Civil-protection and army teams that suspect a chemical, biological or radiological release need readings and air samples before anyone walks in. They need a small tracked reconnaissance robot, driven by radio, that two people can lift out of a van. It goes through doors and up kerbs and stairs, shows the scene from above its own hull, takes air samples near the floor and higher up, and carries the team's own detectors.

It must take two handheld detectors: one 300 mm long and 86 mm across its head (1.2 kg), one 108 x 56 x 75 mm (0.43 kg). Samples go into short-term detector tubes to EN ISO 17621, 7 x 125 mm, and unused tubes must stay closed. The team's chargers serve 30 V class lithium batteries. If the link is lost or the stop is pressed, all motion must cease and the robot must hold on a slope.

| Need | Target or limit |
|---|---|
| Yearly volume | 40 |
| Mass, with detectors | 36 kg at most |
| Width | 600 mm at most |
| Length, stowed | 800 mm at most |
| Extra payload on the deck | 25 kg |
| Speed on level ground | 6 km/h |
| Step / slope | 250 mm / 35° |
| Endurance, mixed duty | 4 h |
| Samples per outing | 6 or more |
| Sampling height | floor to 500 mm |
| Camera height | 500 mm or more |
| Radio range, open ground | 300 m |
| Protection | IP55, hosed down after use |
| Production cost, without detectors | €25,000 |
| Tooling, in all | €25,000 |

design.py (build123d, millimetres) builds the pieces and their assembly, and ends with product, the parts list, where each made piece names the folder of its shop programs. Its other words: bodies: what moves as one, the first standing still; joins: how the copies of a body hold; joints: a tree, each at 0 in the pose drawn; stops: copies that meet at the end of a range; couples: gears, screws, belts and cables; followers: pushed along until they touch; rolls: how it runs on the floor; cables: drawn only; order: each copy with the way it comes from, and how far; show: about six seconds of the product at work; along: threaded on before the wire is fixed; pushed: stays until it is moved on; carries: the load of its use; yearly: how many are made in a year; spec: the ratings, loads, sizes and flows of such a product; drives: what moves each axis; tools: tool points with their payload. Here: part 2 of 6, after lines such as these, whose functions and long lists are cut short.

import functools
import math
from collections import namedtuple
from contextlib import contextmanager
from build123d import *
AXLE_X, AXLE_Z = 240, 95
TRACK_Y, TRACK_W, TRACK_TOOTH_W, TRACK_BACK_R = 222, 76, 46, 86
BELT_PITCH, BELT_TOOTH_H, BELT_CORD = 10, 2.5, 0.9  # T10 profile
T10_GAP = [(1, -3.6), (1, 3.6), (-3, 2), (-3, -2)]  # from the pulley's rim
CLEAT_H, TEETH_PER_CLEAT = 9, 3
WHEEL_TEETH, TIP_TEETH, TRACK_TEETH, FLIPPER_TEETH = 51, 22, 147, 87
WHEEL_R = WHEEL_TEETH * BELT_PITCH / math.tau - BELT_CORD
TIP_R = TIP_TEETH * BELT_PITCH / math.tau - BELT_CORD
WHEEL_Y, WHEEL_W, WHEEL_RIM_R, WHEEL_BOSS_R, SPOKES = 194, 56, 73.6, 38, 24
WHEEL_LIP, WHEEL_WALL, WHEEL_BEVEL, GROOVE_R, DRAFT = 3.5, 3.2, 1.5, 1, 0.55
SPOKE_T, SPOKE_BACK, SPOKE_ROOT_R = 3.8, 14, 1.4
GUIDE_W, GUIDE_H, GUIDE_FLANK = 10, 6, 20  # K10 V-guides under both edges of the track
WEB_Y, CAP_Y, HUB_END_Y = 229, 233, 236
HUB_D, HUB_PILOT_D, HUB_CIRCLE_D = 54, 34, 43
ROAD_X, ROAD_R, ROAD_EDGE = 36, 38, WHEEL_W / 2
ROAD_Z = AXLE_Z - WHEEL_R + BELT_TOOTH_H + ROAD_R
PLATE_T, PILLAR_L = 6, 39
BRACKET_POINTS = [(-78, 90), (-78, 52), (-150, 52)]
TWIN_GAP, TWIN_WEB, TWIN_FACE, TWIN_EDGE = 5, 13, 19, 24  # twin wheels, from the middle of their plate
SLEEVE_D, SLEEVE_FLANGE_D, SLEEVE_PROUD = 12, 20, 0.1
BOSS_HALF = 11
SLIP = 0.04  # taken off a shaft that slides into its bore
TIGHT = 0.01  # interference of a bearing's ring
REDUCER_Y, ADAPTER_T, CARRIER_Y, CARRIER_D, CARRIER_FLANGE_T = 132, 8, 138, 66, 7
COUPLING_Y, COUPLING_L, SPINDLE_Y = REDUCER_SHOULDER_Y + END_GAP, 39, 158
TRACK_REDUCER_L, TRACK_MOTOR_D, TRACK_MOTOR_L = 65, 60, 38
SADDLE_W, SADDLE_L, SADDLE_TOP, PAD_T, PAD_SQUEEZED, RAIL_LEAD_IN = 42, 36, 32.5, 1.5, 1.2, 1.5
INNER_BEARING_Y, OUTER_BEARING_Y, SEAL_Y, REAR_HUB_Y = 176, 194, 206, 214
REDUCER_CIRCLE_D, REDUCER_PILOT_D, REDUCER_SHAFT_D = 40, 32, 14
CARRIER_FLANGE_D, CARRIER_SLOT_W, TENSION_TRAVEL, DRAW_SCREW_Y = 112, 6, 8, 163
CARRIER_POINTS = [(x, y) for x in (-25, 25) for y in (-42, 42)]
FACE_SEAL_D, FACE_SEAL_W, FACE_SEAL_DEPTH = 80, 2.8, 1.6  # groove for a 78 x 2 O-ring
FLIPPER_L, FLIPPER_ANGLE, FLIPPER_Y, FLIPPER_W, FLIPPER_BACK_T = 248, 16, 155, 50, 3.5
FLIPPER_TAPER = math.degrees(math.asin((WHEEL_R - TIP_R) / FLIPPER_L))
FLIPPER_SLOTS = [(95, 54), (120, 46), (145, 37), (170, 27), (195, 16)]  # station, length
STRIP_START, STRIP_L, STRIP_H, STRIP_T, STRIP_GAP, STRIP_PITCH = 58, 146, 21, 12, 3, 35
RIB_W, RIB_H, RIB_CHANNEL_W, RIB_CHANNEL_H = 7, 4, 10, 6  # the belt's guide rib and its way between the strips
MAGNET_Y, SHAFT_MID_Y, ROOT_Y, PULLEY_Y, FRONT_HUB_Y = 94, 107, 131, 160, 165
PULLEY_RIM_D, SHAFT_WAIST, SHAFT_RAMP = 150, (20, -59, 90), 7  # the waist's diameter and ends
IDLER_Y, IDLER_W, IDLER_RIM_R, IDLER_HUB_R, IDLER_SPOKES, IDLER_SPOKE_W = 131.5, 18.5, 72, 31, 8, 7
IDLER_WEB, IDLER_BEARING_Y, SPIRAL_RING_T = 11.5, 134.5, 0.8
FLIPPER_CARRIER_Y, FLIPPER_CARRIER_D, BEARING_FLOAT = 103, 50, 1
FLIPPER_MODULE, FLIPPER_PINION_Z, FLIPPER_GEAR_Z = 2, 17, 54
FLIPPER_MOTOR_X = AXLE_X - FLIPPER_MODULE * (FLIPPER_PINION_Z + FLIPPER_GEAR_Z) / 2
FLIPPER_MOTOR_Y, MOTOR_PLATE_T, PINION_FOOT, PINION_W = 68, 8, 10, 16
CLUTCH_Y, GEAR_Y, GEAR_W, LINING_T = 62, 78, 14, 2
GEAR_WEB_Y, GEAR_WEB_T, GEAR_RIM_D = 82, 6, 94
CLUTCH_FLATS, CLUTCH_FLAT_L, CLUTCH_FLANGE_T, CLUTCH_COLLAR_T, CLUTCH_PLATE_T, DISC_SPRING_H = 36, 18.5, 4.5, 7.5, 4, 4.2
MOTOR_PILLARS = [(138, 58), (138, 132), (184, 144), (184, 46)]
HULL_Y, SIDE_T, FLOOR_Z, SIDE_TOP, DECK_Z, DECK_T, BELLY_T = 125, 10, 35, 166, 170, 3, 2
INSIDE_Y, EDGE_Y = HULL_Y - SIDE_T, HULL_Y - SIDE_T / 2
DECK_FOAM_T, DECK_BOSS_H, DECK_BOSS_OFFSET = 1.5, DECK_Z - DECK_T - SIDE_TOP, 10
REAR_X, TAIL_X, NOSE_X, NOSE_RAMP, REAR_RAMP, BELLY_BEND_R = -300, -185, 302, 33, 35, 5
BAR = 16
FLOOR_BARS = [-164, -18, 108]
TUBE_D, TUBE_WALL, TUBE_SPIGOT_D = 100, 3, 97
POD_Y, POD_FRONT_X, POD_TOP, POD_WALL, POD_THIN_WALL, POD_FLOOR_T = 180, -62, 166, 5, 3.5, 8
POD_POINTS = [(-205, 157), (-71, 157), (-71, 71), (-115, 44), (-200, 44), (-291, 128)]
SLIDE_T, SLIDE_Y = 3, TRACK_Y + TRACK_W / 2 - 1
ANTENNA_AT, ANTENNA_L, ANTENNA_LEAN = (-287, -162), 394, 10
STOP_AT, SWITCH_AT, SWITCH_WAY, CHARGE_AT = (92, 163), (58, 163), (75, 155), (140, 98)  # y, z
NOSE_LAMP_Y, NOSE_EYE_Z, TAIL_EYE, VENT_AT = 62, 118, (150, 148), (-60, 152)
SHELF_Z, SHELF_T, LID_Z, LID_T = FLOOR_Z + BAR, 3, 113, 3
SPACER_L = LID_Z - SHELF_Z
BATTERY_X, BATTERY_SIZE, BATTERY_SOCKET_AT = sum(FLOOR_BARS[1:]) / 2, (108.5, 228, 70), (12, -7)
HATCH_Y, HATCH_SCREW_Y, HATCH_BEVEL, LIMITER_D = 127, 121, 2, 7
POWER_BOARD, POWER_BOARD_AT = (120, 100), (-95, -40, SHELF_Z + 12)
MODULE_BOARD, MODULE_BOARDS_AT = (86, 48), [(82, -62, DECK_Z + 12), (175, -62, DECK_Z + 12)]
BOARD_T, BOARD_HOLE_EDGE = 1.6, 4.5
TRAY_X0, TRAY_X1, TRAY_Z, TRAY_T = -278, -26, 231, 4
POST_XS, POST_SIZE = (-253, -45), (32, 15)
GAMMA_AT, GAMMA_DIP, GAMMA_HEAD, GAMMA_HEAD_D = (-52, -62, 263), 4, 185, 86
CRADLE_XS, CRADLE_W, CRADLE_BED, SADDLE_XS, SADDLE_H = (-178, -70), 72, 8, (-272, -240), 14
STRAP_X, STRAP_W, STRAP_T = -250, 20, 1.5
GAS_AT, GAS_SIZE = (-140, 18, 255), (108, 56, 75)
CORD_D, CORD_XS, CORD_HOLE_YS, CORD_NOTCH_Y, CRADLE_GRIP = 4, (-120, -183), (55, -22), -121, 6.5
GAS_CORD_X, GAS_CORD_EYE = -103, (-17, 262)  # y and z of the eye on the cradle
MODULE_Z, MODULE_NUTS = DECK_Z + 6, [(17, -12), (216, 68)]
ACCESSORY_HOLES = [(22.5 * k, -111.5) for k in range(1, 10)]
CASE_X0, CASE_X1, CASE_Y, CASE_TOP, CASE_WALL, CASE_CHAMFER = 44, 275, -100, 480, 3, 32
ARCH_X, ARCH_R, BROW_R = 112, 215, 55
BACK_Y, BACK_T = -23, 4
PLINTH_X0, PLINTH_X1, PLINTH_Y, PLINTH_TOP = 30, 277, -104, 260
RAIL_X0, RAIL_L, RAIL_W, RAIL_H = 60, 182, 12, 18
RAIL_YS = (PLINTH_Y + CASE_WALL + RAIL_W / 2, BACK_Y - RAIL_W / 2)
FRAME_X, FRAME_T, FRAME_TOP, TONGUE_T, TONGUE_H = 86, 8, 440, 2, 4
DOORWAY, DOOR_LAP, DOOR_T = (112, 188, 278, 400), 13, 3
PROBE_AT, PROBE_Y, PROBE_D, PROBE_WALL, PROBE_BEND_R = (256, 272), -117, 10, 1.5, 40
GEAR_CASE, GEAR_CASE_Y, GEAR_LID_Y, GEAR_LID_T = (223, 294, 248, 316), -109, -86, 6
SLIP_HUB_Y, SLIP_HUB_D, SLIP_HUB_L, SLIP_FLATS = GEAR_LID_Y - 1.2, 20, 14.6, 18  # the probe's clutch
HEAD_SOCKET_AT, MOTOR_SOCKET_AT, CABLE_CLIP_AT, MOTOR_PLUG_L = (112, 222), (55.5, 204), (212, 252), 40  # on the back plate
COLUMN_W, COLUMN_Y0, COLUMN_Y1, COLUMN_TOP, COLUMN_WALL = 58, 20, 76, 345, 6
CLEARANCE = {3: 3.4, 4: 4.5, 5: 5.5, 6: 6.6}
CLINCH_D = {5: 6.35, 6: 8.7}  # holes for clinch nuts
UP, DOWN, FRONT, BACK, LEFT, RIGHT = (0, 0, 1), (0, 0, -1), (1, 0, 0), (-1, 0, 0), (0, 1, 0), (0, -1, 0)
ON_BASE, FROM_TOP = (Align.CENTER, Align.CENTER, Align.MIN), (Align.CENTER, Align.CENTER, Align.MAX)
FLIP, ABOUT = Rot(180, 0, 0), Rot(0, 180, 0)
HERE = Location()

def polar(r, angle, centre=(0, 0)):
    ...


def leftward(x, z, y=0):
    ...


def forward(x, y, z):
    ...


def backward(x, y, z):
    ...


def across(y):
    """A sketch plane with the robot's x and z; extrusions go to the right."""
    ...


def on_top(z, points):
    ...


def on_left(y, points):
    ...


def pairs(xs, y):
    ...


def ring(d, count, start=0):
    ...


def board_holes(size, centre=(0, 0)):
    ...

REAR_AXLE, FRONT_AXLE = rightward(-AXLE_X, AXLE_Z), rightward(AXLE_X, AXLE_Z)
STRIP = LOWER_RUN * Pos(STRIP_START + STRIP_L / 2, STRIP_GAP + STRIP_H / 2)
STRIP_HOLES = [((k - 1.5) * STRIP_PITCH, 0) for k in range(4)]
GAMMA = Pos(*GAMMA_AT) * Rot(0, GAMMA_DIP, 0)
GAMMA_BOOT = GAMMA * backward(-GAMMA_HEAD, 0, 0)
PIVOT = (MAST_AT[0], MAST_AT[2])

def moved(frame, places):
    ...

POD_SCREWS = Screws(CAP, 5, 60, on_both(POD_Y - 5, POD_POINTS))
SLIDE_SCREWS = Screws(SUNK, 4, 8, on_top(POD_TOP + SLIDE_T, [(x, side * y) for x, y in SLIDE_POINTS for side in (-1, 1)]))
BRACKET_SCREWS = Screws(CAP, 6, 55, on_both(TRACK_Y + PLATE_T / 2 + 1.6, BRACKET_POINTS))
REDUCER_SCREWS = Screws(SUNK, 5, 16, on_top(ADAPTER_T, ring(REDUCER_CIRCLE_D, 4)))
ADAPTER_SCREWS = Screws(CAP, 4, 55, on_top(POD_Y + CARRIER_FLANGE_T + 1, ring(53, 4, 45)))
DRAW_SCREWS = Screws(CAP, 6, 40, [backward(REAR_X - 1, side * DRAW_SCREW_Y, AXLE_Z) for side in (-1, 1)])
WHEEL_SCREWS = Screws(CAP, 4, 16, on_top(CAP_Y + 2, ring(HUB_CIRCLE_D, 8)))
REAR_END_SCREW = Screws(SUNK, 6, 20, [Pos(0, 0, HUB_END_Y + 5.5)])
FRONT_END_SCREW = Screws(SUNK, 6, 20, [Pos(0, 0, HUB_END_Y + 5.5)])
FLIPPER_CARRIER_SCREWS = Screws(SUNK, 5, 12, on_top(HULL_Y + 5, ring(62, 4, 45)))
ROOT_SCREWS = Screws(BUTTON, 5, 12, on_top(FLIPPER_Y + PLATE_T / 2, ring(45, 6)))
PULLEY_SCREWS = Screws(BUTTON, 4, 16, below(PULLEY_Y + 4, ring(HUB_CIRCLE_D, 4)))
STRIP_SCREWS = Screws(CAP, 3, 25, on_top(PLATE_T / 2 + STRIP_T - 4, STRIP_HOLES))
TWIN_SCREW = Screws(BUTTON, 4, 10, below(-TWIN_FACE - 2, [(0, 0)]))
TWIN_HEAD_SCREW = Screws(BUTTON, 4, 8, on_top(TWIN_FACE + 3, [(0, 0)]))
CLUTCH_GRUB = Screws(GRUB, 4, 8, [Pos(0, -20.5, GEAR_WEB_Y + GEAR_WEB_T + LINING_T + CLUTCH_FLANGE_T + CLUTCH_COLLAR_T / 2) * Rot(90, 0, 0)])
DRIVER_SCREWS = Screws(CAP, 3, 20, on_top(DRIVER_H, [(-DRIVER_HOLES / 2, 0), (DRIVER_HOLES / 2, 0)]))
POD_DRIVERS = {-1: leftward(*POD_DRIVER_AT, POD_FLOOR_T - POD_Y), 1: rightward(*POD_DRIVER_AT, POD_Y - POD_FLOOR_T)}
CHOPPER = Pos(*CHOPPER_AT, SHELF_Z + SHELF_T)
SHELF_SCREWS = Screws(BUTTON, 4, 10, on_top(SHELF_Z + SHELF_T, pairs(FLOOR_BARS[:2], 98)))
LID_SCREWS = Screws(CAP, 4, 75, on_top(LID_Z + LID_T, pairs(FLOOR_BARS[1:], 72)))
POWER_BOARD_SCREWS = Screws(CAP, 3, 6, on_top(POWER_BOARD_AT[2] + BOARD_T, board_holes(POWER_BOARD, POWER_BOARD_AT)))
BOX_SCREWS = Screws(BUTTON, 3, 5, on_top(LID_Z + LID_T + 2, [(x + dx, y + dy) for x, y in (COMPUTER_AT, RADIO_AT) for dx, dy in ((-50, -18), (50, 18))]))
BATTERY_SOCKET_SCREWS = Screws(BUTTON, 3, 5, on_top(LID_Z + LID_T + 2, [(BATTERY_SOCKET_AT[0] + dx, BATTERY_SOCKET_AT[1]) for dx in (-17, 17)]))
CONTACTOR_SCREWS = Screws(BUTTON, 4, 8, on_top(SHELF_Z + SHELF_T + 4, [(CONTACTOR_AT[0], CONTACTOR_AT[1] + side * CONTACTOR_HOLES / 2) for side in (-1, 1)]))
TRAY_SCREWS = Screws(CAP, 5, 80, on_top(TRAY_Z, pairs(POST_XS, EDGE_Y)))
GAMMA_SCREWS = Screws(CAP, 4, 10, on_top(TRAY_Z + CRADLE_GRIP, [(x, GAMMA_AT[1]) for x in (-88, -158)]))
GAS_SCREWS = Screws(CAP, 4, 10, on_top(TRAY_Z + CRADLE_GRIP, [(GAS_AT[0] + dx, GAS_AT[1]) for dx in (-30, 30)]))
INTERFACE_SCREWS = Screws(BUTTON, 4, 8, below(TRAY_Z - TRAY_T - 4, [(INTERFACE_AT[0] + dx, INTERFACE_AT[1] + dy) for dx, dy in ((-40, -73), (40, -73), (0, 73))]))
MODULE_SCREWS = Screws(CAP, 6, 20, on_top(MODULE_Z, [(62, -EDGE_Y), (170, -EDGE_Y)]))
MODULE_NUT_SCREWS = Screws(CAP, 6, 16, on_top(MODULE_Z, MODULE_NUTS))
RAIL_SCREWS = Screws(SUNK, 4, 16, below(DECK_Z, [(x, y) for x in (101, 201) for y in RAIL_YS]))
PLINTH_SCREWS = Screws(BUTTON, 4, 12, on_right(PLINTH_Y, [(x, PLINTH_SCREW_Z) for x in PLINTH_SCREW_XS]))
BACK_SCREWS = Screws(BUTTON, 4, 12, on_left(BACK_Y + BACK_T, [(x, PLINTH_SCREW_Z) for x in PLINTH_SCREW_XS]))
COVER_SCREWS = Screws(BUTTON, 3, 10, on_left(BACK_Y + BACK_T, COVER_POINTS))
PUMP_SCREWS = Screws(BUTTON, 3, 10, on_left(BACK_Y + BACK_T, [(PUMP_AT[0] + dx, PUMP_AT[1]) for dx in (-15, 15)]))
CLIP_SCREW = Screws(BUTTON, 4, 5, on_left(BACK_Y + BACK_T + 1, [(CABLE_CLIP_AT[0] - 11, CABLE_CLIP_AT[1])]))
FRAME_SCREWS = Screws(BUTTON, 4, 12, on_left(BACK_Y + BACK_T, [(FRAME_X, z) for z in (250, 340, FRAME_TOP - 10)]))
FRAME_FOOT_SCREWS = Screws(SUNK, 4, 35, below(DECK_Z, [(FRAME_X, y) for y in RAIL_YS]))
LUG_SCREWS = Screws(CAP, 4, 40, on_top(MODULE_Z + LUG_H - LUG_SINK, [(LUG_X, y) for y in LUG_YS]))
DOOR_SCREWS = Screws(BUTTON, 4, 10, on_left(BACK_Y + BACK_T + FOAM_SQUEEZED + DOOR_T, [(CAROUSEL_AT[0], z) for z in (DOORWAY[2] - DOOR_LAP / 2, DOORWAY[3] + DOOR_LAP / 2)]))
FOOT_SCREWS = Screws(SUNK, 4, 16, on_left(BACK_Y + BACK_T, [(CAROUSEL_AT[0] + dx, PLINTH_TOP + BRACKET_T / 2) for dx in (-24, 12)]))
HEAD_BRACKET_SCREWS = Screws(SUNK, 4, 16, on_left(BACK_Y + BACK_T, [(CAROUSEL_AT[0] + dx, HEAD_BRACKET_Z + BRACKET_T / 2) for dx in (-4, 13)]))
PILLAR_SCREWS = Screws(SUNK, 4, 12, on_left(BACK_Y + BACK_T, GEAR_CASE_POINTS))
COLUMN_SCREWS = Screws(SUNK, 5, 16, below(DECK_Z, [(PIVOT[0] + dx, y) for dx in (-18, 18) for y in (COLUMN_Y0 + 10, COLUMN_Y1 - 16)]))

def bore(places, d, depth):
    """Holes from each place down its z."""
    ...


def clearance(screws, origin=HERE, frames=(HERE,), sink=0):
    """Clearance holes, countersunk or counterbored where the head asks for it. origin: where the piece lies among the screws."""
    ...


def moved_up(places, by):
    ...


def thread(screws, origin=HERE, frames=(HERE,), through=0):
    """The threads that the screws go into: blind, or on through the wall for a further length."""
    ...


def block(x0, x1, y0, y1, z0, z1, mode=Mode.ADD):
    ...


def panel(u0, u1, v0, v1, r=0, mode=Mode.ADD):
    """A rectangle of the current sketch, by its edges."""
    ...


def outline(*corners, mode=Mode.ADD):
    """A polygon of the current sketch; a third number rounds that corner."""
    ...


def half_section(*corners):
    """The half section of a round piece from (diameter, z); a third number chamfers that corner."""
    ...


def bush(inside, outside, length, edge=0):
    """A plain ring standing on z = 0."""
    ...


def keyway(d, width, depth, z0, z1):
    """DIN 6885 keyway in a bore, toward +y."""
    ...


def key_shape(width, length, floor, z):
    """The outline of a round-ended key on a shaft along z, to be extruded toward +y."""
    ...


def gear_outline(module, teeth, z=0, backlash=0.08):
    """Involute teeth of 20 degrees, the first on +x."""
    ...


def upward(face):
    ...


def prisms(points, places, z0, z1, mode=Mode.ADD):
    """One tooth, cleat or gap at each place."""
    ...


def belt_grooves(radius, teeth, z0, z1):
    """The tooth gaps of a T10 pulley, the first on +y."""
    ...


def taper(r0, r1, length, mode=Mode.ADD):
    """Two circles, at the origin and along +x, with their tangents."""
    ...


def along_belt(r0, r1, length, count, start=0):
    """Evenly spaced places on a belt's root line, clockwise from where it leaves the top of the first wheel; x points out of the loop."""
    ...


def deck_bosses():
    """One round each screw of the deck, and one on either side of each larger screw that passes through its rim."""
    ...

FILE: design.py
def make_deck_gasket():
    """Closed-cell foam, squeezed from 1.5 to 1 mm."""
    with BuildPart() as piece:
        with BuildSketch(Plane.XY.offset(DECK_Z - DECK_T)):
            panel(TAIL_X, NOSE_X + BELLY_T, -HULL_Y, HULL_Y, 2)
            panel(TAIL_X + SIDE_T, NOSE_X - BAR, -INSIDE_Y, INSIDE_Y, 3, Mode.SUBTRACT)
        extrude(amount=-DECK_FOAM_T)
        bore(deck_bosses(), LIMITER_D, DECK_FOAM_T)
        clearance(MODULE_SCREWS)
        clearance(TRAY_SCREWS)
    return piece.part


@functools.cache
def pod():
    """The drive pod carries the rear axle and the road wheel's bracket, and cools its motor driver. Drawn as the right one."""
    x0, x1, z0, z1 = REAR_X + POD_WALL, POD_FRONT_X - POD_THIN_WALL, FLOOR_Z + POD_THIN_WALL, POD_TOP - POD_WALL
    ramp = REAR_RAMP - 3
    with BuildPart() as piece:
        with BuildSketch(across(-HULL_Y)):
            outline((REAR_X + REAR_RAMP, FLOOR_Z, 10), (POD_FRONT_X, FLOOR_Z, 6), (POD_FRONT_X, POD_TOP, 4), (REAR_X, POD_TOP, 4), (REAR_X, FLOOR_Z + REAR_RAMP, 10))
        extrude(amount=POD_Y - HULL_Y)
        with BuildSketch(across(-HULL_Y)) as room:
            Polygon((x0 + ramp, z0), (x1, z0), (x1, z1), (x0, z1), (x0, z0 + ramp), align=None)
            with Locations(*POD_POINTS):
                Circle(7, mode=Mode.SUBTRACT)
            fillet(room.vertices(), 8.5)
        extrude(amount=POD_Y - HULL_Y - POD_FLOOR_T, mode=Mode.SUBTRACT)
        with BuildSketch(across(-POD_Y)):  # cooling fins
            with Locations(*[(-135, z) for z in range(68, 101, 8)]):
                SlotOverall(86, 4.4)
        extrude(amount=-4, mode=Mode.SUBTRACT)
        with BuildSketch(across(-POD_Y)):  # the axle carrier slides here
            with Locations((-AXLE_X, AXLE_Z)):
                SlotCenterToCenter(TENSION_TRAVEL, CARRIER_D)
        extrude(amount=-POD_FLOOR_T, mode=Mode.SUBTRACT)
        with BuildSketch(across(-POD_Y)):
            with Locations((-AXLE_X, AXLE_Z)):
                Circle((FACE_SEAL_D + FACE_SEAL_W) / 2)
                Circle((FACE_SEAL_D - FACE_SEAL_W) / 2, mode=Mode.SUBTRACT)
        extrude(amount=-FACE_SEAL_DEPTH, mode=Mode.SUBTRACT)
        clearance(POD_SCREWS, sink=5)
        bore(moved(REAR_AXLE, on_top(POD_Y, CARRIER_POINTS)), CLINCH_D[5], POD_FLOOR_T)  # closed M5 clinch nuts
        bore(DRAW_SCREWS.places, CLEARANCE[6], POD_WALL + 2)
        thread(BRACKET_SCREWS, through=1)
        thread(DRIVER_SCREWS, frames=[POD_DRIVERS[-1]], through=6)
        thread(SLIDE_SCREWS, through=4)
    return piece.part


def make_pod_right():
    with BuildPart() as piece:
        add(pod())
        bore(on_top(POD_TOP, [ANTENNA_AT]), 12, 16)  # M12 x 1.5 for the TNC bulkhead socket
    return piece.part


def make_pod_left():
    with BuildPart() as piece:
        add(mirror(pod(), Plane.XZ, mode=Mode.PRIVATE))
        bore([backward(REAR_X, *TAIL_EYE)], 12, 24)  # M12 x 1.5 for the reversing camera
        bore([backward(REAR_X, *CHARGE_AT)], 16, POD_WALL)  # M16 x 1.5 for the charging socket
    return piece.part


@functools.cache
def track_slide():
    """Covers the pod and carries the track's upper run by its two guides. Drawn as the right one."""
    with BuildPart() as piece:
        with BuildSketch(Plane.XY.offset(POD_TOP)):
            outline((-205, -HULL_Y - 1, 3), (-205, -POD_Y, 3), (-140, -POD_Y, 6), (-140, -SLIDE_Y, 6), (-32, -SLIDE_Y, 6), (-32, -POD_Y - 4, 6), (POD_FRONT_X, -POD_Y - 4, 4), (POD_FRONT_X, -HULL_Y - 1, 3))
        extrude(amount=SLIDE_T)
        clearance(SLIDE_SCREWS)
    return piece.part


def make_track_slide_right():
    return track_slide()


def make_track_slide_left():
    return mirror(track_slide(), Plane.XZ)


# ---------------------------------------------------------------- track drive


def reducer_face():
    """Pilot and shaft passage for a 52 mm planetary reducer, whose face lies on z = 0."""
    bore([FLIP], REDUCER_PILOT_D + 0.03, 3.2)
    bore([FLIP], 26, ADAPTER_T)
    clearance(REDUCER_SCREWS)


def make_motor_adapter():
    with BuildPart() as piece:
        revolve(half_section((0, 0), (62 - SLIP, 0, 0.5), (62 - SLIP, ADAPTER_T, 0.5), (0, ADAPTER_T)), Axis.Z)
        reducer_face()
        thread(ADAPTER_SCREWS, Pos(0, 0, REDUCER_Y), through=2)
    return piece.part


def make_motor_saddle():
    """Two are bonded on each track motor with thermal epoxy. Through a gap pad each passes the heat to a rail in the cross tube, and slides on it as the track is tensioned.
    Tube, side plate and pod then carry about 2 W/K away: 55 K for the 108 W that the rated torque costs."""
    with BuildPart() as piece:
        with BuildSketch():
            panel(-SADDLE_W / 2, SADDLE_W / 2, 0, SADDLE_TOP)
            Circle((TRACK_MOTOR_D + SLIP) / 2, mode=Mode.SUBTRACT)
            panel(-SADDLE_W, SADDLE_W, 0, 23, mode=Mode.SUBTRACT)
        extrude(amount=SADDLE_L)
    return piece.part


HEAT_RAIL_W, HEAT_RAIL_L, HEAT_RAIL_FACE = SADDLE_W + TENSION_TRAVEL, SADDLE_L + RAIL_LEAD_IN, SADDLE_TOP + PAD_SQUEEZED


def make_heat_rail():
    """Bonded in the cross tube with thermal epoxy, level, on a jig."""
    with BuildPart() as piece:
        with BuildSketch():
            Circle(TUBE_D / 2 - TUBE_WALL - SLIP / 2)
            panel(-HEAT_RAIL_W / 2, HEAT_RAIL_W / 2, HEAT_RAIL_FACE, TUBE_D, mode=Mode.INTERSECT)
        extrude(amount=HEAT_RAIL_L)
        chamfer(piece.edges().group_by(Axis.Z)[-1].sort_by(Axis.Y)[0], RAIL_LEAD_IN)
        bore(on_top(HEAT_RAIL_L, [(x, HEAT_RAIL_FACE + 6.5) for x in (-12, 0, 12)]), 8, HEAT_RAIL_L)
    return piece.part


def make_axle_carrier():
    """Takes two 6003 bearings, a 22 x 32 x 7 seal and the gearmotor. Its draw screw pulls it back in its slots and tensions the track: 8 mm of travel are 16 mm of belt."""
    spigot, flange, seat, end = CARRIER_D - SLIP, POD_Y - CARRIER_Y, INNER_BEARING_Y - CARRIER_Y, SEAL_Y + 7 - CARRIER_Y
    shoulder = OUTER_BEARING_Y + 10 - CARRIER_Y
    with BuildPart() as piece:
        revolve(half_section((62, 0, 0.5), (spigot, 0, 0.5), (spigot, flange),
                             (CARRIER_FLANGE_D, flange, 0.5), (CARRIER_FLANGE_D, flange + CARRIER_FLANGE_T, 0.5), (44, flange + CARRIER_FLANGE_T), (44, end, 1),
                             (32, end, 0.5), (32, end - 7), (30, end - 7), (30, shoulder), (35 - TIGHT, shoulder), (35 - TIGHT, seat), (37, seat), (37, seat - 1.6), (35 - TIGHT, seat - 1.6),
                             (35 - TIGHT, seat - 4, 0.5), (45, seat - 4), (45, 2), (62, 2)), Axis.Z)
        clearance(ADAPTER_SCREWS, Pos(0, 0, CARRIER_Y))
        with BuildSketch(Plane.XY.offset(flange)):
            with Locations(*CARRIER_POINTS):
                SlotCenterToCenter(TENSION_TRAVEL, CARRIER_SLOT_W)
        extrude(amount=CARRIER_FLANGE_T, mode=Mode.SUBTRACT)
        bore([Rot(0, 0, angle) * forward(CARRIER_D / 2, 0, DRAW_SCREW_Y - CARRIER_Y) for angle in (0, 180)], DRAW_SCREWS.d, 14)  # one for each side of the robot
    return piece.part


WHEEL_KEY, COUPLING_KEY = (5, 18, 5.5, REAR_HUB_Y + 11), (5, 16, 4, SPINDLE_Y + 8.8)  # width, length, floor, middle
ROOT_KEY, CLUTCH_KEY = (6, 25, 6.5, ROOT_Y + 14), (8, 32, 8.5, CLUTCH_Y + 18)
PROBE_KEY = (3, 8, 4.2, PROBE_Y - SLIP_HUB_Y + SLIP_HUB_L / 2)


def keyseat(key, origin=0, side=1, turn=0):
    width, length, floor, middle = key
    extrude(Rot(0, 0, turn) * key_shape(width, length, floor, side * middle - origin), amount=10, mode=Mode.SUBTRACT)


def make_wheel_shaft():
    stub, collar, end = COUPLING_Y + COUPLING_L - SPINDLE_Y, INNER_BEARING_Y + 10 - SPINDLE_Y, HUB_END_Y - 0.5 - SPINDLE_Y
    with BuildPart() as piece:
        revolve(half_section((0, 0), (REDUCER_SHAFT_D, 0, 0.3), (REDUCER_SHAFT_D, stub), (17 + TIGHT, stub, 0.5), (17 + TIGHT, collar), (22, collar, 0.3), (22, OUTER_BEARING_Y - SPINDLE_Y, 0.3),
                             (17 + TIGHT, OUTER_BEARING_Y - SPINDLE_Y), (17 + TIGHT, OUTER_BEARING_Y + 10 - SPINDLE_Y), (17, OUTER_BEARING_Y + 11 - SPINDLE_Y), (17, end, 1), (0, end)), Axis.Z)
        thread(REAR_END_SCREW, Pos(0, 0, SPINDLE_Y))
        keyseat(WHEEL_KEY, SPINDLE_Y)
        keyseat(COUPLING_KEY, SPINDLE_Y)
    return piece.part


def make_coupling():
    """Keyed at both ends, and bonded on the wheel shaft, so that reversing loads don't hammer the shorter key. On the gearhead's shaft it floats."""
    with BuildPart() as piece:
        add(bush(REDUCER_SHAFT_D + SLIP, 24, COUPLING_L, 0.5))
        keyway(REDUCER_SHAFT_D, 5, 2.3, 0, COUPLING_L)
    return piece.part


def make_rear_seal_sleeve():
    return bush(17 + SLIP, 22, REAR_HUB_Y - OUTER_BEARING_Y - 10, 0.5)


def make_rear_hub():
    web, end, pilot = WEB_Y - REAR_HUB_Y, HUB_END_Y - REAR_HUB_Y, HUB_PILOT_D - SLIP
    with BuildPart() as piece:
        revolve(half_section((17 + SLIP, 0, 0.5), (30, 0, 0.3), (30, 2), (HUB_D, 2, 0.5), (HUB_D, web, 0.5), (pilot, web), (pilot, end, 0.5), (17 + SLIP, end, 0.5)), Axis.Z)
        keyway(17, 5, 2.3, 0, end)
        thread(WHEEL_SCREWS, Pos(0, 0, REAR_HUB_Y), through=4)
    return piece.part


# ---------------------------------------------------------------- wheels and tracks


def drafted(length):
    return length * math.tan(math.radians(DRAFT))


WHEEL_FACE, WHEEL_PARTING = CAP_Y - WHEEL_Y, WHEEL_W - WHEEL_LIP
WHEEL_DISH = [(2 * WHEEL_BOSS_R - 1, WHEEL_FACE + 4), (2 * WHEEL_RIM_R + 2, WHEEL_W)]


def wheel_grooves():
    """Round-rooted, and open inboard, where grit leaves them."""
    with BuildPart() as groove:
        with BuildSketch(Plane.XY.offset(WHEEL_PARTING)):
            outline(*[(WHEEL_R + x, y, GROOVE_R) if x < 0 else (WHEEL_R + x, y) for x, y in T10_GAP])
        extrude(amount=-WHEEL_W, taper=-DRAFT)
    return [Rot(0, 0, 90 + 360 * k / WHEEL_TEETH) * groove.part for k in range(WHEEL_TEETH)]


def wheel_openings():
    """What lies between the spiral spokes, drawn at the inboard face, where it is widest."""
    inner, outer = WHEEL_BOSS_R - drafted(WHEEL_W), WHEEL_RIM_R + drafted(WHEEL_W)
    with BuildSketch() as spoke:
        with BuildLine() as spine:
            sweep_out = ThreePointArc(polar(WHEEL_BOSS_R - 1.2, 0), polar(55, 12), polar(67, 26))
            TangentArc(sweep_out @ 1, polar(WHEEL_RIM_R + 1.5, 31), tangent=sweep_out % 1)  # meets the rim squarely
        SlotArc(spine.wire(), SPOKE_T - 2 * drafted(WHEEL_W))
    with BuildSketch() as gaps:
        Circle(outer)
        Circle(inner, mode=Mode.SUBTRACT)
        add([Rot(0, 0, angle) * spoke.sketch for angle in (180, 180 + 360 / SPOKES)], mode=Mode.SUBTRACT)
    with BuildPart() as opening:
        with BuildSketch() as shape:
            add(upward(gaps.faces().sort_by(SortBy.AREA)[0]))
            fillet([v for v in shape.vertices() if not inner + 0.01 < math.hypot(v.X, v.Y) < outer - 0.01], SPOKE_ROOT_R)
        extrude(amount=WHEEL_W, taper=DRAFT)
    return [Rot(0, 0, 360 * k / SPOKES) * opening.part for k in range(SPOKES)]


def main_wheel(rim_stock=0):
    """Pliable spiral spokes take the shocks, and back the rim over its whole width. The rim's bevels lead the track's guides in.
    With rim_stock it is the moulding, whose drafted rim is then skimmed to a cylinder."""
    foot = 2 * (WHEEL_R + rim_stock)
    lip = foot + 2 * drafted(WHEEL_PARTING) if rim_stock else foot
    web, top, cap = WEB_Y - WHEEL_Y, WHEEL_FACE + 4, HUB_D + 0.8
    core, bevel = 2 * (WHEEL_BOSS_R - WHEEL_WALL), 2 * (WHEEL_R - WHEEL_BEVEL)
    with BuildPart() as piece:
        revolve(half_section((core, SPOKE_BACK), (2 * WHEEL_BOSS_R + 4, SPOKE_BACK), (2 * WHEEL_RIM_R - 4, 0), (bevel, 0), (foot, (foot - bevel) / 2), (lip, WHEEL_PARTING),
                             (lip, WHEEL_W - (lip - bevel) / 2), (bevel, WHEEL_W), *WHEEL_DISH[::-1], (cap + 2 * drafted(4), top), (cap, WHEEL_FACE), (HUB_PILOT_D + 0.3, WHEEL_FACE),
                             (HUB_PILOT_D + 0.3 + 2 * drafted(4), web), (cap + 2 * WHEEL_WALL, web), (cap + 2 * WHEEL_WALL + 2 * drafted(5), top - WHEEL_WALL),
                             (core - 2 * drafted(top), top - WHEEL_WALL)), Axis.Z)
        add(wheel_openings(), mode=Mode.SUBTRACT)
        add(wheel_grooves(), mode=Mode.SUBTRACT)
        clearance(WHEEL_SCREWS, Pos(0, 0, WHEEL_Y))
    return piece.part


def make_main_wheel():
    return main_wheel()


def make_hub_cap():
    with BuildPart() as piece:
        revolve(half_section((HUB_PILOT_D + 0.2, 0, 0.3), (HUB_D, 0, 0.3), (HUB_D, 6, 0.5), (22, 6, 0.3), (22, 3.4), (HUB_PILOT_D + 0.2, 3.4)), Axis.Z)
        clearance(WHEEL_SCREWS, Pos(0, 0, CAP_Y), sink=4)
    return piece.part


def make_rear_end_washer():
    with BuildPart() as piece:
        revolve(half_section((0, 0), (21, 0, 0.3), (21, 3.3), (28, 3.3), (28, 5.5, 0.8), (0, 5.5)), Axis.Z)
        clearance(REAR_END_SCREW, Pos(0, 0, HUB_END_Y))
    return piece.part


def make_front_end_washer():
    with BuildPart() as piece:
        revolve(half_section((0, 0), (20.5, 0, 0.3), (20.5, 5.5, 0.8), (0, 5.5)), Axis.Z)
        clearance(FRONT_END_SCREW, Pos(0, 0, HUB_END_Y))
    return piece.part


def make_front_hub():
    """Runs on two 6903 bearings and joins the front wheel to the flipper's pulley."""
    web, end, pilot = WEB_Y - FRONT_HUB_Y, HUB_END_Y - FRONT_HUB_Y, HUB_PILOT_D - SLIP
    flange, waist = 20, 36
    with BuildPart() as piece:
        revolve(half_section((30 - TIGHT, 0, 0.4), (pilot, 0, 0.5), (pilot, 5), (HUB_D, 5, 0.5), (HUB_D, flange), (waist, flange), (waist, web + 5 - flange), (HUB_D, web + 5 - flange),
                             (HUB_D, web, 0.5), (pilot, web), (pilot, end, 0.5), (30 - TIGHT, end, 0.4), (30 - TIGHT, end - 7), (27, end - 7), (27, 7), (30 - TIGHT, 7)), Axis.Z)
        thread(WHEEL_SCREWS, Pos(0, 0, FRONT_HUB_Y))
        thread(PULLEY_SCREWS, Pos(0, 0, FRONT_HUB_Y))
    return piece.part


def make_hub_spacer():
    return bush(17.2, 21, HUB_END_Y - FRONT_HUB_Y - 14, 0.3)


def cleated_belt(r0, r1, length, teeth, start, back, width, tooth_width, rib=0):
    """An endless T10 belt with welded cleats round wheels of r0 and r1."""
    places = along_belt(r0, r1, length, teeth, start)
    with BuildPart() as piece:
        with BuildSketch():
            taper(r0 + back, r1 + back, length)
            taper(r0, r1, length, Mode.SUBTRACT)
        extrude(amount=width / 2, both=True)
        if rib:
            with BuildSketch():
                taper(r0 + 1, r1 + 1, length)
                taper(r0 - RIB_H, r1 - RIB_H, length, Mode.SUBTRACT)
            extrude(amount=rib / 2, both=True)
        prisms([(back - 1, -3), (back + CLEAT_H, -1.5), (back + CLEAT_H, 1.5), (back - 1, 3)], places[::TEETH_PER_CLEAT], -width / 2, width / 2)
        prisms([(0.5, -2.8), (0.5, 2.8), (-BELT_TOOTH_H, 1.7), (-BELT_TOOTH_H, -1.7)], places, -tooth_width / 2, tooth_width / 2)
    return piece.part


def make_track():
    """Its two guides straddle main wheels and road wheels, 6 mm deep, and leave the teeth unbroken."""
    inner, outer, lean = WHEEL_W / 2, WHEEL_W / 2 + GUIDE_W, GUIDE_H * math.tan(math.radians(GUIDE_FLANK))
    with BuildPart() as guide:
        with BuildSketch(Plane.YZ) as section:
            Polygon((WHEEL_R, inner), (WHEEL_R - GUIDE_H, inner + lean), (WHEEL_R - GUIDE_H, outer - lean), (WHEEL_R, outer), (WHEEL_R + 1, outer), (WHEEL_R + 1, inner), align=None)
        revolve(section.sketch, Axis.Z, 180)
        extrude(section.sketch, 2 * AXLE_X, dir=FRONT)
    half = [guide.part, Pos(2 * AXLE_X, 0) * Rot(0, 0, 180) * guide.part]
    with BuildPart() as piece:
        add(cleated_belt(WHEEL_R, WHEEL_R, 2 * AXLE_X, TRACK_TEETH, 0, TRACK_BACK_R - WHEEL_R, TRACK_W, TRACK_TOOTH_W))
        add([side * part for side in (HERE, FLIP) for part in half])
    return piece.part


FLIPPER_BELT_START = math.radians(FLIPPER_ANGLE - FLIPPER_TAPER) * (WHEEL_R + BELT_CORD)


def make_flipper_belt():
    return cleated_belt(WHEEL_R, TIP_R, FLIPPER_L, FLIPPER_TEETH, FLIPPER_BELT_START, FLIPPER_BACK_T, FLIPPER_W, FLIPPER_W, rib=RIB_W)


def make_road_bracket():
    with BuildPart() as piece:
        with BuildSketch():
            outline((-172, 50, 8), (-135, 33, 20), (ROAD_X + 24, 33, 20), (ROAD_X + 24, 74, 20), (-74, 110, 14))
            for x, z0, z1 in ((-134, 48, 62), (-116, 44, 76), (-97, 44, 86), (-60, 44, 92), (-41, 44, 87), (-21, 44, 81), (-2, 44, 76)):
                with Locations((x, (z0 + z1) / 2)):
                    SlotOverall(z1 - z0, 8, rotation=90, mode=Mode.SUBTRACT)
            with Locations((ROAD_X, ROAD_Z)):  # the slot sets the wheel down on the track
                SlotCenterToCenter(5, 20.2, rotation=90, mode=Mode.SUBTRACT)
        extrude(amount=PLATE_T / 2, both=True)
        bore(on_top(PLATE_T / 2, BRACKET_POINTS), CLEARANCE[6], PLATE_T)
    return piece.part


def make_pillar():
    return bush(CLEARANCE[6], 16, PILLAR_L, 0.5)


def make_wheel_boss():
    """Carries the live axle of a twin wheel on two 688 bearings; an M20 x 1 nut clamps it in its slot."""
    with BuildPart() as piece:
        seat = 16 - TIGHT
        revolve(half_section((seat, -BOSS_HALF, 0.3), (28, -BOSS_HALF, 0.5), (28, -PLATE_T / 2), (20, -PLATE_T / 2), (20, BOSS_HALF, 0.5),
                             (seat, BOSS_HALF, 0.3), (seat, BOSS_HALF - 5), (14, BOSS_HALF - 5), (14, 5 - BOSS_HALF), (seat, 5 - BOSS_HALF)), Axis.Z)
    return piece.part


def make_boss_spacer():
    return bush(8.2, 10.5, 2 * BOSS_HALF - 10)


def make_twin_axle():
    with BuildPart() as piece:
        revolve(half_section((0, 0.5 - TWIN_FACE), (8, 0.5 - TWIN_FACE, 0.5), (8, TWIN_FACE), (16, TWIN_FACE), (16, TWIN_FACE + 3, 1), (0, TWIN_FACE + 3)), Axis.Z)
        thread(TWIN_SCREW)
        thread(TWIN_HEAD_SCREW)
    return piece.part


def make_wheel_sleeve():
    """Takes the axle screw's clamp from the bearing's inner ring to the axle's head or washer, so that none of it passes through the wheel."""
    with BuildPart() as piece:
        revolve(half_section((8 + SLIP, BOSS_HALF), (10.5, BOSS_HALF), (10.5, BOSS_HALF + 0.6), (SLEEVE_FLANGE_D, BOSS_HALF + 0.6), (SLEEVE_FLANGE_D, TWIN_WEB),
                             (SLEEVE_D, TWIN_WEB), (SLEEVE_D, TWIN_FACE, 0.3), (8 + SLIP, TWIN_FACE)), Axis.Z)
    return piece.part


def twin_section(radius, edge, bore_d):
    face = TWIN_FACE - SLEEVE_PROUD
    return half_section((35, TWIN_GAP, 0.5), (2 * radius, TWIN_GAP, 1), (2 * radius, edge, 1), (2 * radius - 12, edge), (2 * radius - 16, face),
                        (bore_d, face), (bore_d, TWIN_WEB), (35, TWIN_WEB))


def make_road_wheel():
    with BuildPart() as piece:
        revolve(twin_section(ROAD_R, ROAD_EDGE, SLEEVE_D - 0.1), Axis.Z)
        bore(on_top(ROAD_EDGE, ring(48, 6)), 10, ROAD_EDGE)
    return piece.part


def make_tip_wheel():
    with BuildPart() as piece:
        revolve(twin_section(TIP_R, TWIN_EDGE, SLEEVE_D + 0.3), Axis.Z)
        belt_grooves(TIP_R, TIP_TEETH, 0, TWIN_EDGE)
        with BuildSketch():
            with PolarLocations(13.5, 6):
                taper(2.5, 4.5, 7)
        extrude(amount=TWIN_EDGE, mode=Mode.SUBTRACT)
    return piece.part


# ---------------------------------------------------------------- flippers

CLIP_Y = FLIPPER_Y + PLATE_T / 2 + 1

def make_flipper_shaft():
    half = [(24, SHAFT_MID_Y, 0.3), (20 + TIGHT, SHAFT_MID_Y), (20 + TIGHT, SHAFT_MID_Y + 12), (20, SHAFT_MID_Y + 13), (20, CLIP_Y), (19, CLIP_Y), (19, CLIP_Y + 1.3), (20, CLIP_Y + 1.3),
            (20, FRONT_HUB_Y, 0.3), (17, FRONT_HUB_Y), (17, HUB_END_Y - 0.5, 1), (0, HUB_END_Y - 0.5)]
    waist, start, end = SHAFT_WAIST
    middle = [(24, 1 - FLIPPER_CARRIER_Y), (25, 1 - FLIPPER_CARRIER_Y), (25, start), (waist, start + SHAFT_RAMP), (waist, end - SHAFT_RAMP), (25, end), (25, MAGNET_Y), (24, MAGNET_Y)]
    with BuildPart() as piece:
        revolve(half_section(*[(d, -z, *edge) for d, z, *edge in half[::-1]], *middle, *half), Axis.Z)
        thread(FRONT_END_SCREW, frames=[HERE, ABOUT])
        for side in (-1, 1):
            for turn in (0, 180):
                keyseat(ROOT_KEY, side=side, turn=turn)
        keyseat(CLUTCH_KEY, side=-1)
    return piece.part


def make_flipper_carrier():
    """Takes a 6004 bearing and a 25 x 35 x 7 seal. On the left a shim and a circlip locate the bearing; on the right it floats."""
    spigot, flange, seat, clip = FLIPPER_CARRIER_D - SLIP, HULL_Y - FLIPPER_CARRIER_Y, 42 + SLIP, SHAFT_MID_Y - FLIPPER_CARRIER_Y
    shoulder = clip + 12 + BEARING_FLOAT
    with BuildPart() as piece:
        revolve(half_section((seat, 0, 0.5), (spigot, 0, 1), (spigot, flange - 6), (46.8, flange - 6), (46.8, flange - 3.3), (spigot, flange - 3.3), (spigot, flange),
                             (76, flange, 0.3), (76, flange + 5, 0.5), (35, flange + 5, 0.5), (35, flange - 2), (32, flange - 2), (32, shoulder), (seat, shoulder),
                             (seat, clip), (44.5, clip), (44.5, clip - 1.85), (seat, clip - 1.85)), Axis.Z)
        clearance(FLIPPER_CARRIER_SCREWS, Pos(0, 0, FLIPPER_CARRIER_Y))
    return piece.part


def make_front_seal_sleeve():
    return bush(20 + SLIP, 25, ROOT_Y - SHAFT_MID_Y - 12, 0.5)


def make_flipper_root():
    """Carries the flipper's plate, and the idler's bearing between a shoulder and a spiral ring."""
    face, end, seat, bearing = FLIPPER_Y - PLATE_T / 2 - ROOT_Y, CLIP_Y - ROOT_Y, 35 + TIGHT, IDLER_BEARING_Y - ROOT_Y
    groove = bearing - SPIRAL_RING_T - 0.1
    with BuildPart() as piece:
        revolve(half_section((20 + SLIP, 0, 0.5), (seat, 0, 0.5), (seat, groove), (33.8, groove), (33.8, bearing), (seat, bearing), (seat, bearing + 7), (38, bearing + 7), (38, face - 8),
                             (58, face - 8, 0.5), (58, face, 0.5), (29.6, face), (29.6, end, 0.5), (20 + SLIP, end, 0.5)), Axis.Z)
        with PolarLocations(0, 2):
            keyway(20, 6, 2.8, 0, end)
        thread(ROOT_SCREWS, Pos(0, 0, ROOT_Y), through=2)
    return piece.part


def make_flipper_idler():
    """Carries the inner half of the flipper belt on a sealed 6807 bearing, which is pressed in against a shoulder and kept by a spiral ring."""
    outside, seat, bearing = 2 * (WHEEL_R - BELT_TOOTH_H), 47 - 0.1, IDLER_BEARING_Y - IDLER_Y
    groove = bearing - SPIRAL_RING_T - 0.1
    with BuildPart() as piece:
        revolve(half_section((seat, 0, 0.5), (outside, 0, 0.5), (outside, IDLER_W, 0.5), (2 * IDLER_RIM_R + 1, IDLER_W), (2 * IDLER_RIM_R + 1, IDLER_WEB), (44, IDLER_WEB), (44, bearing + 7),
                             (seat, bearing + 7), (seat, bearing), (48.6, bearing), (48.6, groove), (seat, groove)), Axis.Z)
        with BuildSketch() as openings:
            Circle(IDLER_RIM_R)
            Circle(IDLER_HUB_R, mode=Mode.SUBTRACT)
            with PolarLocations(IDLER_RIM_R / 2, IDLER_SPOKES):
                Rectangle(IDLER_RIM_R + 2, IDLER_SPOKE_W, mode=Mode.SUBTRACT)
            fillet(openings.vertices(), 6.5)
        extrude(amount=IDLER_WEB, mode=Mode.SUBTRACT)
    return piece.part


def make_flipper_pulley():
    with BuildPart() as piece:
        revolve(half_section((HUB_PILOT_D + 0.3, 4), (PULLEY_RIM_D, 4), (PULLEY_RIM_D, 0), (2 * WHEEL_R, 0), (2 * WHEEL_R, 21), (PULLEY_RIM_D, 21),
                             (PULLEY_RIM_D, 10), (HUB_PILOT_D + 0.3, 10, 0.5)), Axis.Z)
        bore(on_top(10, ring(102, 8)), 28, 6)
        clearance(PULLEY_SCREWS, Pos(0, 0, PULLEY_Y))
        belt_grooves(WHEEL_R, WHEEL_TEETH, 0, 21)
    return piece.part


def make_flipper_plate():
    with BuildPart() as piece:
        with BuildSketch():
            with Locations((0, -3)):
                taper(WHEEL_R - 8, TIP_R - 8, FLIPPER_L)
            for x, length in FLIPPER_SLOTS:
                spine = Edge.make_three_point_arc((x + length / 14, 4 + length / 2), (x, 4), (x + length / 14, 4 - length / 2))
                SlotArc(spine, 8, mode=Mode.SUBTRACT)
            with Locations(*[polar(50, angle) for angle in range(0, 271, 45)]):
                Circle(12, mode=Mode.SUBTRACT)
            with Locations((FLIPPER_L, 0)):  # the slot sets the belt's tension
                SlotCenterToCenter(4, 20.2, mode=Mode.SUBTRACT)
        extrude(amount=PLATE_T / 2, both=True)
        bore([Pos(0, 0, PLATE_T / 2)], 30, PLATE_T)
        clearance(ROOT_SCREWS, Pos(0, 0, FLIPPER_Y))
        clearance(STRIP_SCREWS, frames=[STRIP])
    return piece.part


def make_guide_strip():
    """Backs the belt's lower run when a flipper bears on an edge."""
    x, y = STRIP_L / 2, STRIP_H / 2
    with BuildPart() as piece:
        with BuildSketch():
            outline((-x, -y, 3), (x, -y, 3), (x, y - 9, 3), (x - 7, y, 3), (7 - x, y, 3), (-x, y - 9, 3))
        extrude(amount=STRIP_T)
        block(-x, x, -y, RIB_CHANNEL_H - STRIP_GAP - y, 0, (RIB_CHANNEL_W - PLATE_T) / 2, Mode.SUBTRACT)  # rebate for the belt's rib
        bore(on_top(STRIP_T, STRIP_HOLES), CLEARANCE[3], STRIP_T)
        bore(on_top(STRIP_T, STRIP_HOLES), 8.5, 4)
    return piece.part


def make_clutch_hub():
    """The flipper gear slips on it at 90 N m."""
    flange = GEAR_WEB_Y + GEAR_WEB_T + LINING_T - CLUTCH_Y
    collar = flange + CLUTCH_FLANGE_T
    end = collar + CLUTCH_COLLAR_T
    with BuildPart() as piece:
        revolve(half_section((25 + SLIP, 0, 0.5), (40, 0, 1), (40, flange), (70, flange, 0.3), (70, collar, 0.5), (42, collar), (42, end, 0.5), (25 + SLIP, end, 0.5)), Axis.Z)
        keyway(25, 8, 3.3, 0, end)
        for side in (-1, 1):  # the flats take the pressure plate along
            block(side * CLUTCH_FLATS / 2, side * 21, -20, 20, 0, CLUTCH_FLAT_L, Mode.SUBTRACT)
        bore([Pos(0, -21, (collar + end) / 2) * Rot(90, 0, 0)], CLUTCH_GRUB.d, 10)
    return piece.part


def pressure_plate(hub, flats, outside, thickness):
    with BuildPart() as piece:
        with BuildSketch() as hole:
            Circle(hub / 2 + 0.15)
            Rectangle(flats + 0.3, outside, mode=Mode.INTERSECT)
        with BuildSketch() as face:
            Circle(outside / 2)
            add(hole.sketch, mode=Mode.SUBTRACT)
        extrude(face.sketch, amount=thickness)
    return piece.part


def make_clutch_plate():
    return pressure_plate(40, CLUTCH_FLATS, 80, CLUTCH_PLATE_T)


def make_flipper_gear():
    with BuildPart() as piece:
        extrude(gear_outline(FLIPPER_MODULE, FLIPPER_GEAR_Z), amount=GEAR_W)
        bore([Pos(0, 0, GEAR_W)], 40.08, GEAR_W)
        bore([Pos(0, 0, GEAR_W), FLIP], GEAR_RIM_D, (GEAR_W - GEAR_WEB_T) / 2)
        bore(on_top(GEAR_W, ring(82, 12)), 10, GEAR_W)
    return piece.part


PINION_NECK = INSIDE_Y - FLIPPER_MOTOR_Y - PINION_FOOT


def make_flipper_pinion():
    """Its neck is bonded in a 6805 bearing in the side plate, which locates it and shares the tooth force with the gearhead; on the gearhead's shaft it floats."""
    end = PINION_NECK + 6.5
    with BuildPart() as piece:
        extrude(gear_outline(FLIPPER_MODULE, FLIPPER_PINION_Z), amount=PINION_W)
        revolve(half_section((0, PINION_W), (27.5, PINION_W), (27.5, PINION_NECK, 0.3), (25 - SLIP, PINION_NECK), (25 - SLIP, end, 0.5), (0, end)), Axis.Z)
        bore([Pos(0, 0, end)], REDUCER_SHAFT_D + 0.02, end)
        keyway(REDUCER_SHAFT_D, 5, 2.3, 0, end)
    return piece.part


def make_motor_plate():
    points = [(FLIPPER_MOTOR_X - x, z - AXLE_Z) for x, z in MOTOR_PILLARS]
    with BuildPart() as piece:
        with BuildSketch():
            outline((41, -43, 9), (41, 43, 9), (-22, 59, 9), (-29, 30, 20), (-29, -30, 20), (-22, -59, 9))
        extrude(amount=MOTOR_PLATE_T)
        reducer_face()
        bore(on_top(MOTOR_PLATE_T, points), CLEARANCE[6], MOTOR_PLATE_T)
    return piece.part


# ---------------------------------------------------------------- electrics


def make_shelf():
    with BuildPart() as piece:
        with BuildSketch(Plane.XY.offset(SHELF_Z)):
            panel(FLOOR_BARS[0] - 7, FLOOR_BARS[1] + 7, -106, 106, 5)
            panel(-140, -50, 4, 26, 8, Mode.SUBTRACT)
            panel(-140, -50, -75, -5, 8, Mode.SUBTRACT)
        extrude(amount=SHELF_T)
        clearance(SHELF_SCREWS)
        thread(CONTACTOR_SCREWS, through=1)
        thread(DRIVER_SCREWS, frames=[CHOPPER], through=1)
        bore(moved_up(LID_SCREWS.places, SHELF_Z + SHELF_T - LID_Z - LID_T), 10, SHELF_T)
        bore(POWER_BOARD_SCREWS.places, 4.2, 20)
    return piece.part


def make_battery_lid():
    with BuildPart() as piece:
        with BuildSketch(Plane.XY.offset(LID_Z)):
            panel(FLOOR_BARS[1] - 8, FLOOR_BARS[2] + 8, -84, 84, 6)
        extrude(amount=LID_T)
        clearance(LID_SCREWS)
        with BuildSketch(Plane.XY.offset(LID_Z)):
            with Locations(BATTERY_SOCKET_AT):
                RectangleRounded(23, 13, 1)
        extrude(amount=LID_T, mode=Mode.SUBTRACT)
        thread(BOX_SCREWS, through=1)
        thread(BATTERY_SOCKET_SCREWS, through=1)
    return piece.part


def make_battery_pad():
    """Squeezed from 3 to 2 mm."""
    with BuildPart() as piece:
        with BuildSketch():
            RectangleRounded(100, 160, 5)
            with Locations((BATTERY_SOCKET_AT[0] - BATTERY_X, BATTERY_SOCKET_AT[1])):
                RectangleRounded(26, 16, 2, mode=Mode.SUBTRACT)
        extrude(amount=3)
    return piece.part


def make_spacer():
    return bush(5, 8, SPACER_L)


def bare_board(size):
    with BuildPart() as piece:
        Box(*size, BOARD_T, align=ON_BASE)
        bore(on_top(BOARD_T, board_holes(size)), 3.2, BOARD_T)
    return piece.part


def make_power_board():
    return bare_board(POWER_BOARD)


def make_module_board():
    return bare_board(MODULE_BOARD)


# ---------------------------------------------------------------- detector tray


def make_tray():
    with BuildPart() as piece:
        with BuildSketch(Plane.XY.offset(TRAY_Z)):
            panel(TRAY_X0, TRAY_X1, -HULL_Y - 2, HULL_Y + 2, 4)
            with Locations(*pairs((-205, -100), HULL_Y - 8)):  # for straps and cable ties
                SlotOverall(22, 6, mode=Mode.SUBTRACT)
            with Locations(*[(x, CORD_NOTCH_Y - 5) for x in CORD_XS]):  # a cord's knot hooks under each notch
                SlotCenterToCenter(10, CORD_D + 0.4, rotation=90, mode=Mode.SUBTRACT)
            panel(-255, -50, 63, 104, 10, Mode.SUBTRACT)
            panel(-230, -192, -88, -36, 8, Mode.SUBTRACT)
            panel(-265, -202, -6, 50, 10, Mode.SUBTRACT)
            panel(-160, -120, -2, 30, 6, Mode.SUBTRACT)
            panel(-146, -100, -84, -40, 6, Mode.SUBTRACT)
            with Locations(*[(STRAP_X, GAMMA_AT[1] + side * (GAMMA_HEAD_D / 2 + 2)) for side in (-1, 1)]):  # for the strap
                SlotOverall(STRAP_W + 5, 4, mode=Mode.SUBTRACT)
        extrude(amount=-TRAY_T)
        bore(on_top(TRAY_Z, [*zip(CORD_XS, CORD_HOLE_YS), (GAS_CORD_X, CORD_HOLE_YS[0])]), CORD_D + 0.5, TRAY_T)
        clearance(TRAY_SCREWS)
        for screws in (GAMMA_SCREWS, GAS_SCREWS, INTERFACE_SCREWS):
            thread(screws, through=1)
    return piece.part


def make_tray_post():
    height = TRAY_Z - TRAY_T - DECK_Z
    with BuildPart() as piece:
        with BuildSketch():
            RectangleRounded(*POST_SIZE, 2)
        extrude(amount=height)
        bore([Pos(0, 0, height)], CLEARANCE[5], height)
        bore(on_top(height, [(-9.5, 0), (9.5, 0)]), 9, height)
    return piece.part


def gamma_sections(play=0):
    with BuildSketch(Plane.YZ) as section:
        RectangleRounded(66 + 2 * play, 40 + 2 * play, 9 + play)
    return section.sketch


def make_gamma_cradle():
    """A bed under the detector's body and a saddle under its head, whose ribs key into the boot; the centre of mass lies between them.
    The end cap drops in between the bed and a stop."""
    (x0, x1), y, half, stop = CRADLE_XS, GAMMA_AT[1], CRADLE_W / 2, GAMMA_AT[0] + 4
    bed = [(x, GAMMA_AT[2] + CRADLE_BED - 20 + (GAMMA_AT[0] - x) * math.tan(math.radians(GAMMA_DIP))) for x in (x1, x0)]
    with BuildPart() as piece:
        with BuildSketch(across(y)):
            outline((SADDLE_XS[0], TRAY_Z), (stop, TRAY_Z), (stop, TRAY_Z + 16, 1), (stop - 6, TRAY_Z + 16), (stop - 6, TRAY_Z + 5), (x1, TRAY_Z + 5), *bed, (x0, TRAY_Z + 5),
                    (SADDLE_XS[1], TRAY_Z + 5), (SADDLE_XS[1], TRAY_Z + SADDLE_H, 2), (SADDLE_XS[0], TRAY_Z + SADDLE_H, 2))
        extrude(amount=half, both=True)
        with BuildSketch(Plane.XY.offset(TRAY_Z)):
            for u0, u1 in ((SADDLE_XS[1], -166), (-150, -96), (-80, stop - 6)):
                panel(u0, u1, y - 27, y + 27, 3)
        extrude(amount=40, mode=Mode.SUBTRACT)
        add([GAMMA * make_gamma_detector(), GAMMA_BOOT * make_gamma_boot()], mode=Mode.SUBTRACT)
        extrude(GAMMA * Pos(0.3, 0, 0) * gamma_sections(4), amount=-16.6, mode=Mode.SUBTRACT)
        clearance(GAMMA_SCREWS, sink=20)
    return piece.part


def make_gas_cradle():
    length, width, _ = GAS_SIZE
    height = GAS_AT[2] - TRAY_Z
    with BuildPart() as piece:
        with BuildSketch():
            RectangleRounded(length + 7, width + 7, 9)
        extrude(amount=height + 10)
        with BuildSketch(Plane.XY.offset(height)):
            RectangleRounded(length + 1, width + 1, 6)
        extrude(amount=10, mode=Mode.SUBTRACT)
        with BuildSketch():
            RectangleRounded(length + 1, width + 1, 6)
            with Locations((-30, 0), (30, 0)):
                Rectangle(12, width + 1, mode=Mode.SUBTRACT)
        extrude(amount=height - 4, mode=Mode.SUBTRACT)
        clearance(GAS_SCREWS, Pos(*GAS_AT[:2], TRAY_Z), sink=height - CRADLE_GRIP)
        x, y, z = GAS_CORD_X - GAS_AT[0], GAS_CORD_EYE[0] - GAS_AT[1], GAS_CORD_EYE[1] - TRAY_Z
        block(x - 6, x + 6, y - 5, -width / 2 - 1, z - TRAY_T, z)  # eye for the cord
        bore(on_top(z, [(x, y)]), CORD_D + 0.5, TRAY_T)
    return piece.part


# ---------------------------------------------------------------- sampler

STANDOFF_PLACES = [Pos(x, y, DECK_Z) for at in MODULE_BOARDS_AT for x, y in board_holes(MODULE_BOARD, at)]
HEAD_SOCKET, MOTOR_SOCKET = on_left(BACK_Y + BACK_T, [HEAD_SOCKET_AT, MOTOR_SOCKET_AT])
BACK_VENT = leftward(64, 230, BACK_Y + BACK_T)
CABLE_CLIP = Pos(CABLE_CLIP_AT[0], BACK_Y + BACK_T, CABLE_CLIP_AT[1])
PLINTH_GLAND = backward(PLINTH_X0, -48, 222)
COLUMN_GLAND = backward(PIVOT[0] - COLUMN_W / 2, 46, 212)


def make_module_plate():
    with BuildPart() as piece:
        with BuildSketch(Plane.XY.offset(DECK_Z)):
            outline((8, -HULL_Y - 2, 6), (240, -HULL_Y - 2, 10), (256, -110, 10), (304, -110, 6), (304, 82, 6), (204, 82, 6), (204, -2, 12), (8, -2, 6))
        extrude(amount=MODULE_Z - DECK_Z)
        for screws in (MODULE_SCREWS, MODULE_NUT_SCREWS, RAIL_SCREWS, FRAME_FOOT_SCREWS, COLUMN_SCREWS):
            clearance(screws)
        thread(LUG_SCREWS, through=1)
        bore(on_top(MODULE_Z, ACCESSORY_HOLES), 4, MODULE_Z - DECK_Z)  # M4
        bore(moved_up(STANDOFF_PLACES, 10), 4.2, 10)
    return piece.part


def make_rail():
    origin = Pos(RAIL_X0, RAIL_YS[0], MODULE_Z)
    with BuildPart() as piece:
        block(0, RAIL_L, -RAIL_W / 2, RAIL_W / 2, 0, RAIL_H)
        thread(RAIL_SCREWS, origin, through=10)
        thread(PLINTH_SCREWS, origin, through=4)
        clearance(FRAME_FOOT_SCREWS, origin)
    return piece.part


def case_outline(inset=0, bottom=PLINTH_TOP):
    """The arched side of the sampler."""
    x0, x1, top, radius, brow = CASE_X0 + inset, CASE_X1 - inset, CASE_TOP - inset, ARCH_R - inset, BROW_R - inset
    cut, centre = CASE_CHAMFER - 0.6 * inset, (ARCH_X, CASE_TOP - ARCH_R)
    angle = math.degrees(math.acos((CASE_X1 - BROW_R - ARCH_X) / (ARCH_R - BROW_R)))
    brow_at = polar(ARCH_R - BROW_R, angle, centre)
    with BuildSketch() as shape:
        with BuildLine():
            FilletPolyline((x0, top - 2 * cut), (x0, top - cut), (x0 + cut, top), (ARCH_X, top), radius=12 - inset)
            CenterArc(centre, radius, angle, 90 - angle)
            CenterArc(brow_at, brow, 0, angle)
            Polyline((x1, brow_at[1]), (x1, bottom), (x0, bottom), (x0, top - 2 * cut))
        make_face()
    add(upward(shape.face()))


def make_back_plate():
    """The sampler's chassis."""
    x0, x1, z0, z1 = GEAR_CASE
    with BuildPart() as piece:
        with BuildSketch(across(BACK_Y + BACK_T)):
            case_outline()
            panel(PLINTH_X0, PLINTH_X1, MODULE_Z, PLINTH_TOP)
            panel(x0, x1, z0, z1, 6)
            panel(*DOORWAY, 6, Mode.SUBTRACT)
        extrude(amount=BACK_T)
        for screws in (BACK_SCREWS, COVER_SCREWS, PUMP_SCREWS, FRAME_SCREWS, FOOT_SCREWS, HEAD_BRACKET_SCREWS, PILLAR_SCREWS):
            clearance(screws)
        thread(DOOR_SCREWS, through=1)
        thread(CLIP_SCREW, through=1)
        bore([MOTOR_SOCKET, BACK_VENT], 12, BACK_T)  # M12 x 1.5
        bore([HEAD_SOCKET], 16, BACK_T)  # M16 x 1.5
    return piece.part


def make_sampler_frame():
    """Straddles the mast's board and leads the handle's pull from the back plate into both rails."""
    foot, outer, inner = MODULE_Z + RAIL_H, RAIL_YS[0] - RAIL_W / 2 + 0.5, (RAIL_YS[0] + RAIL_W / 2, RAIL_YS[1] - RAIL_W / 2)
    with BuildPart() as piece:
        with BuildSketch(Plane.YZ.offset(FRAME_X)):
            outline((BACK_Y, foot), (BACK_Y, FRAME_TOP), (inner[1] - 2, FRAME_TOP, 3), (outer, 232, 20), (outer, foot), (inner[0], foot), (inner[0], 232, 14), (inner[1], 232, 8), (inner[1], foot))
            outline((inner[1] - 2, 246, 6), (inner[1] - 2, 398, 4), (-84, 246, 6), mode=Mode.SUBTRACT)
        extrude(amount=FRAME_T / 2, both=True)
        thread(FRAME_SCREWS)
        thread(FRAME_FOOT_SCREWS)
    return piece.part


def door_outline():
    x0, x1, z0, z1 = DOORWAY
    panel(x0 - DOOR_LAP, x1 + DOOR_LAP, z0 - DOOR_LAP, z1 + DOOR_LAP, 8)
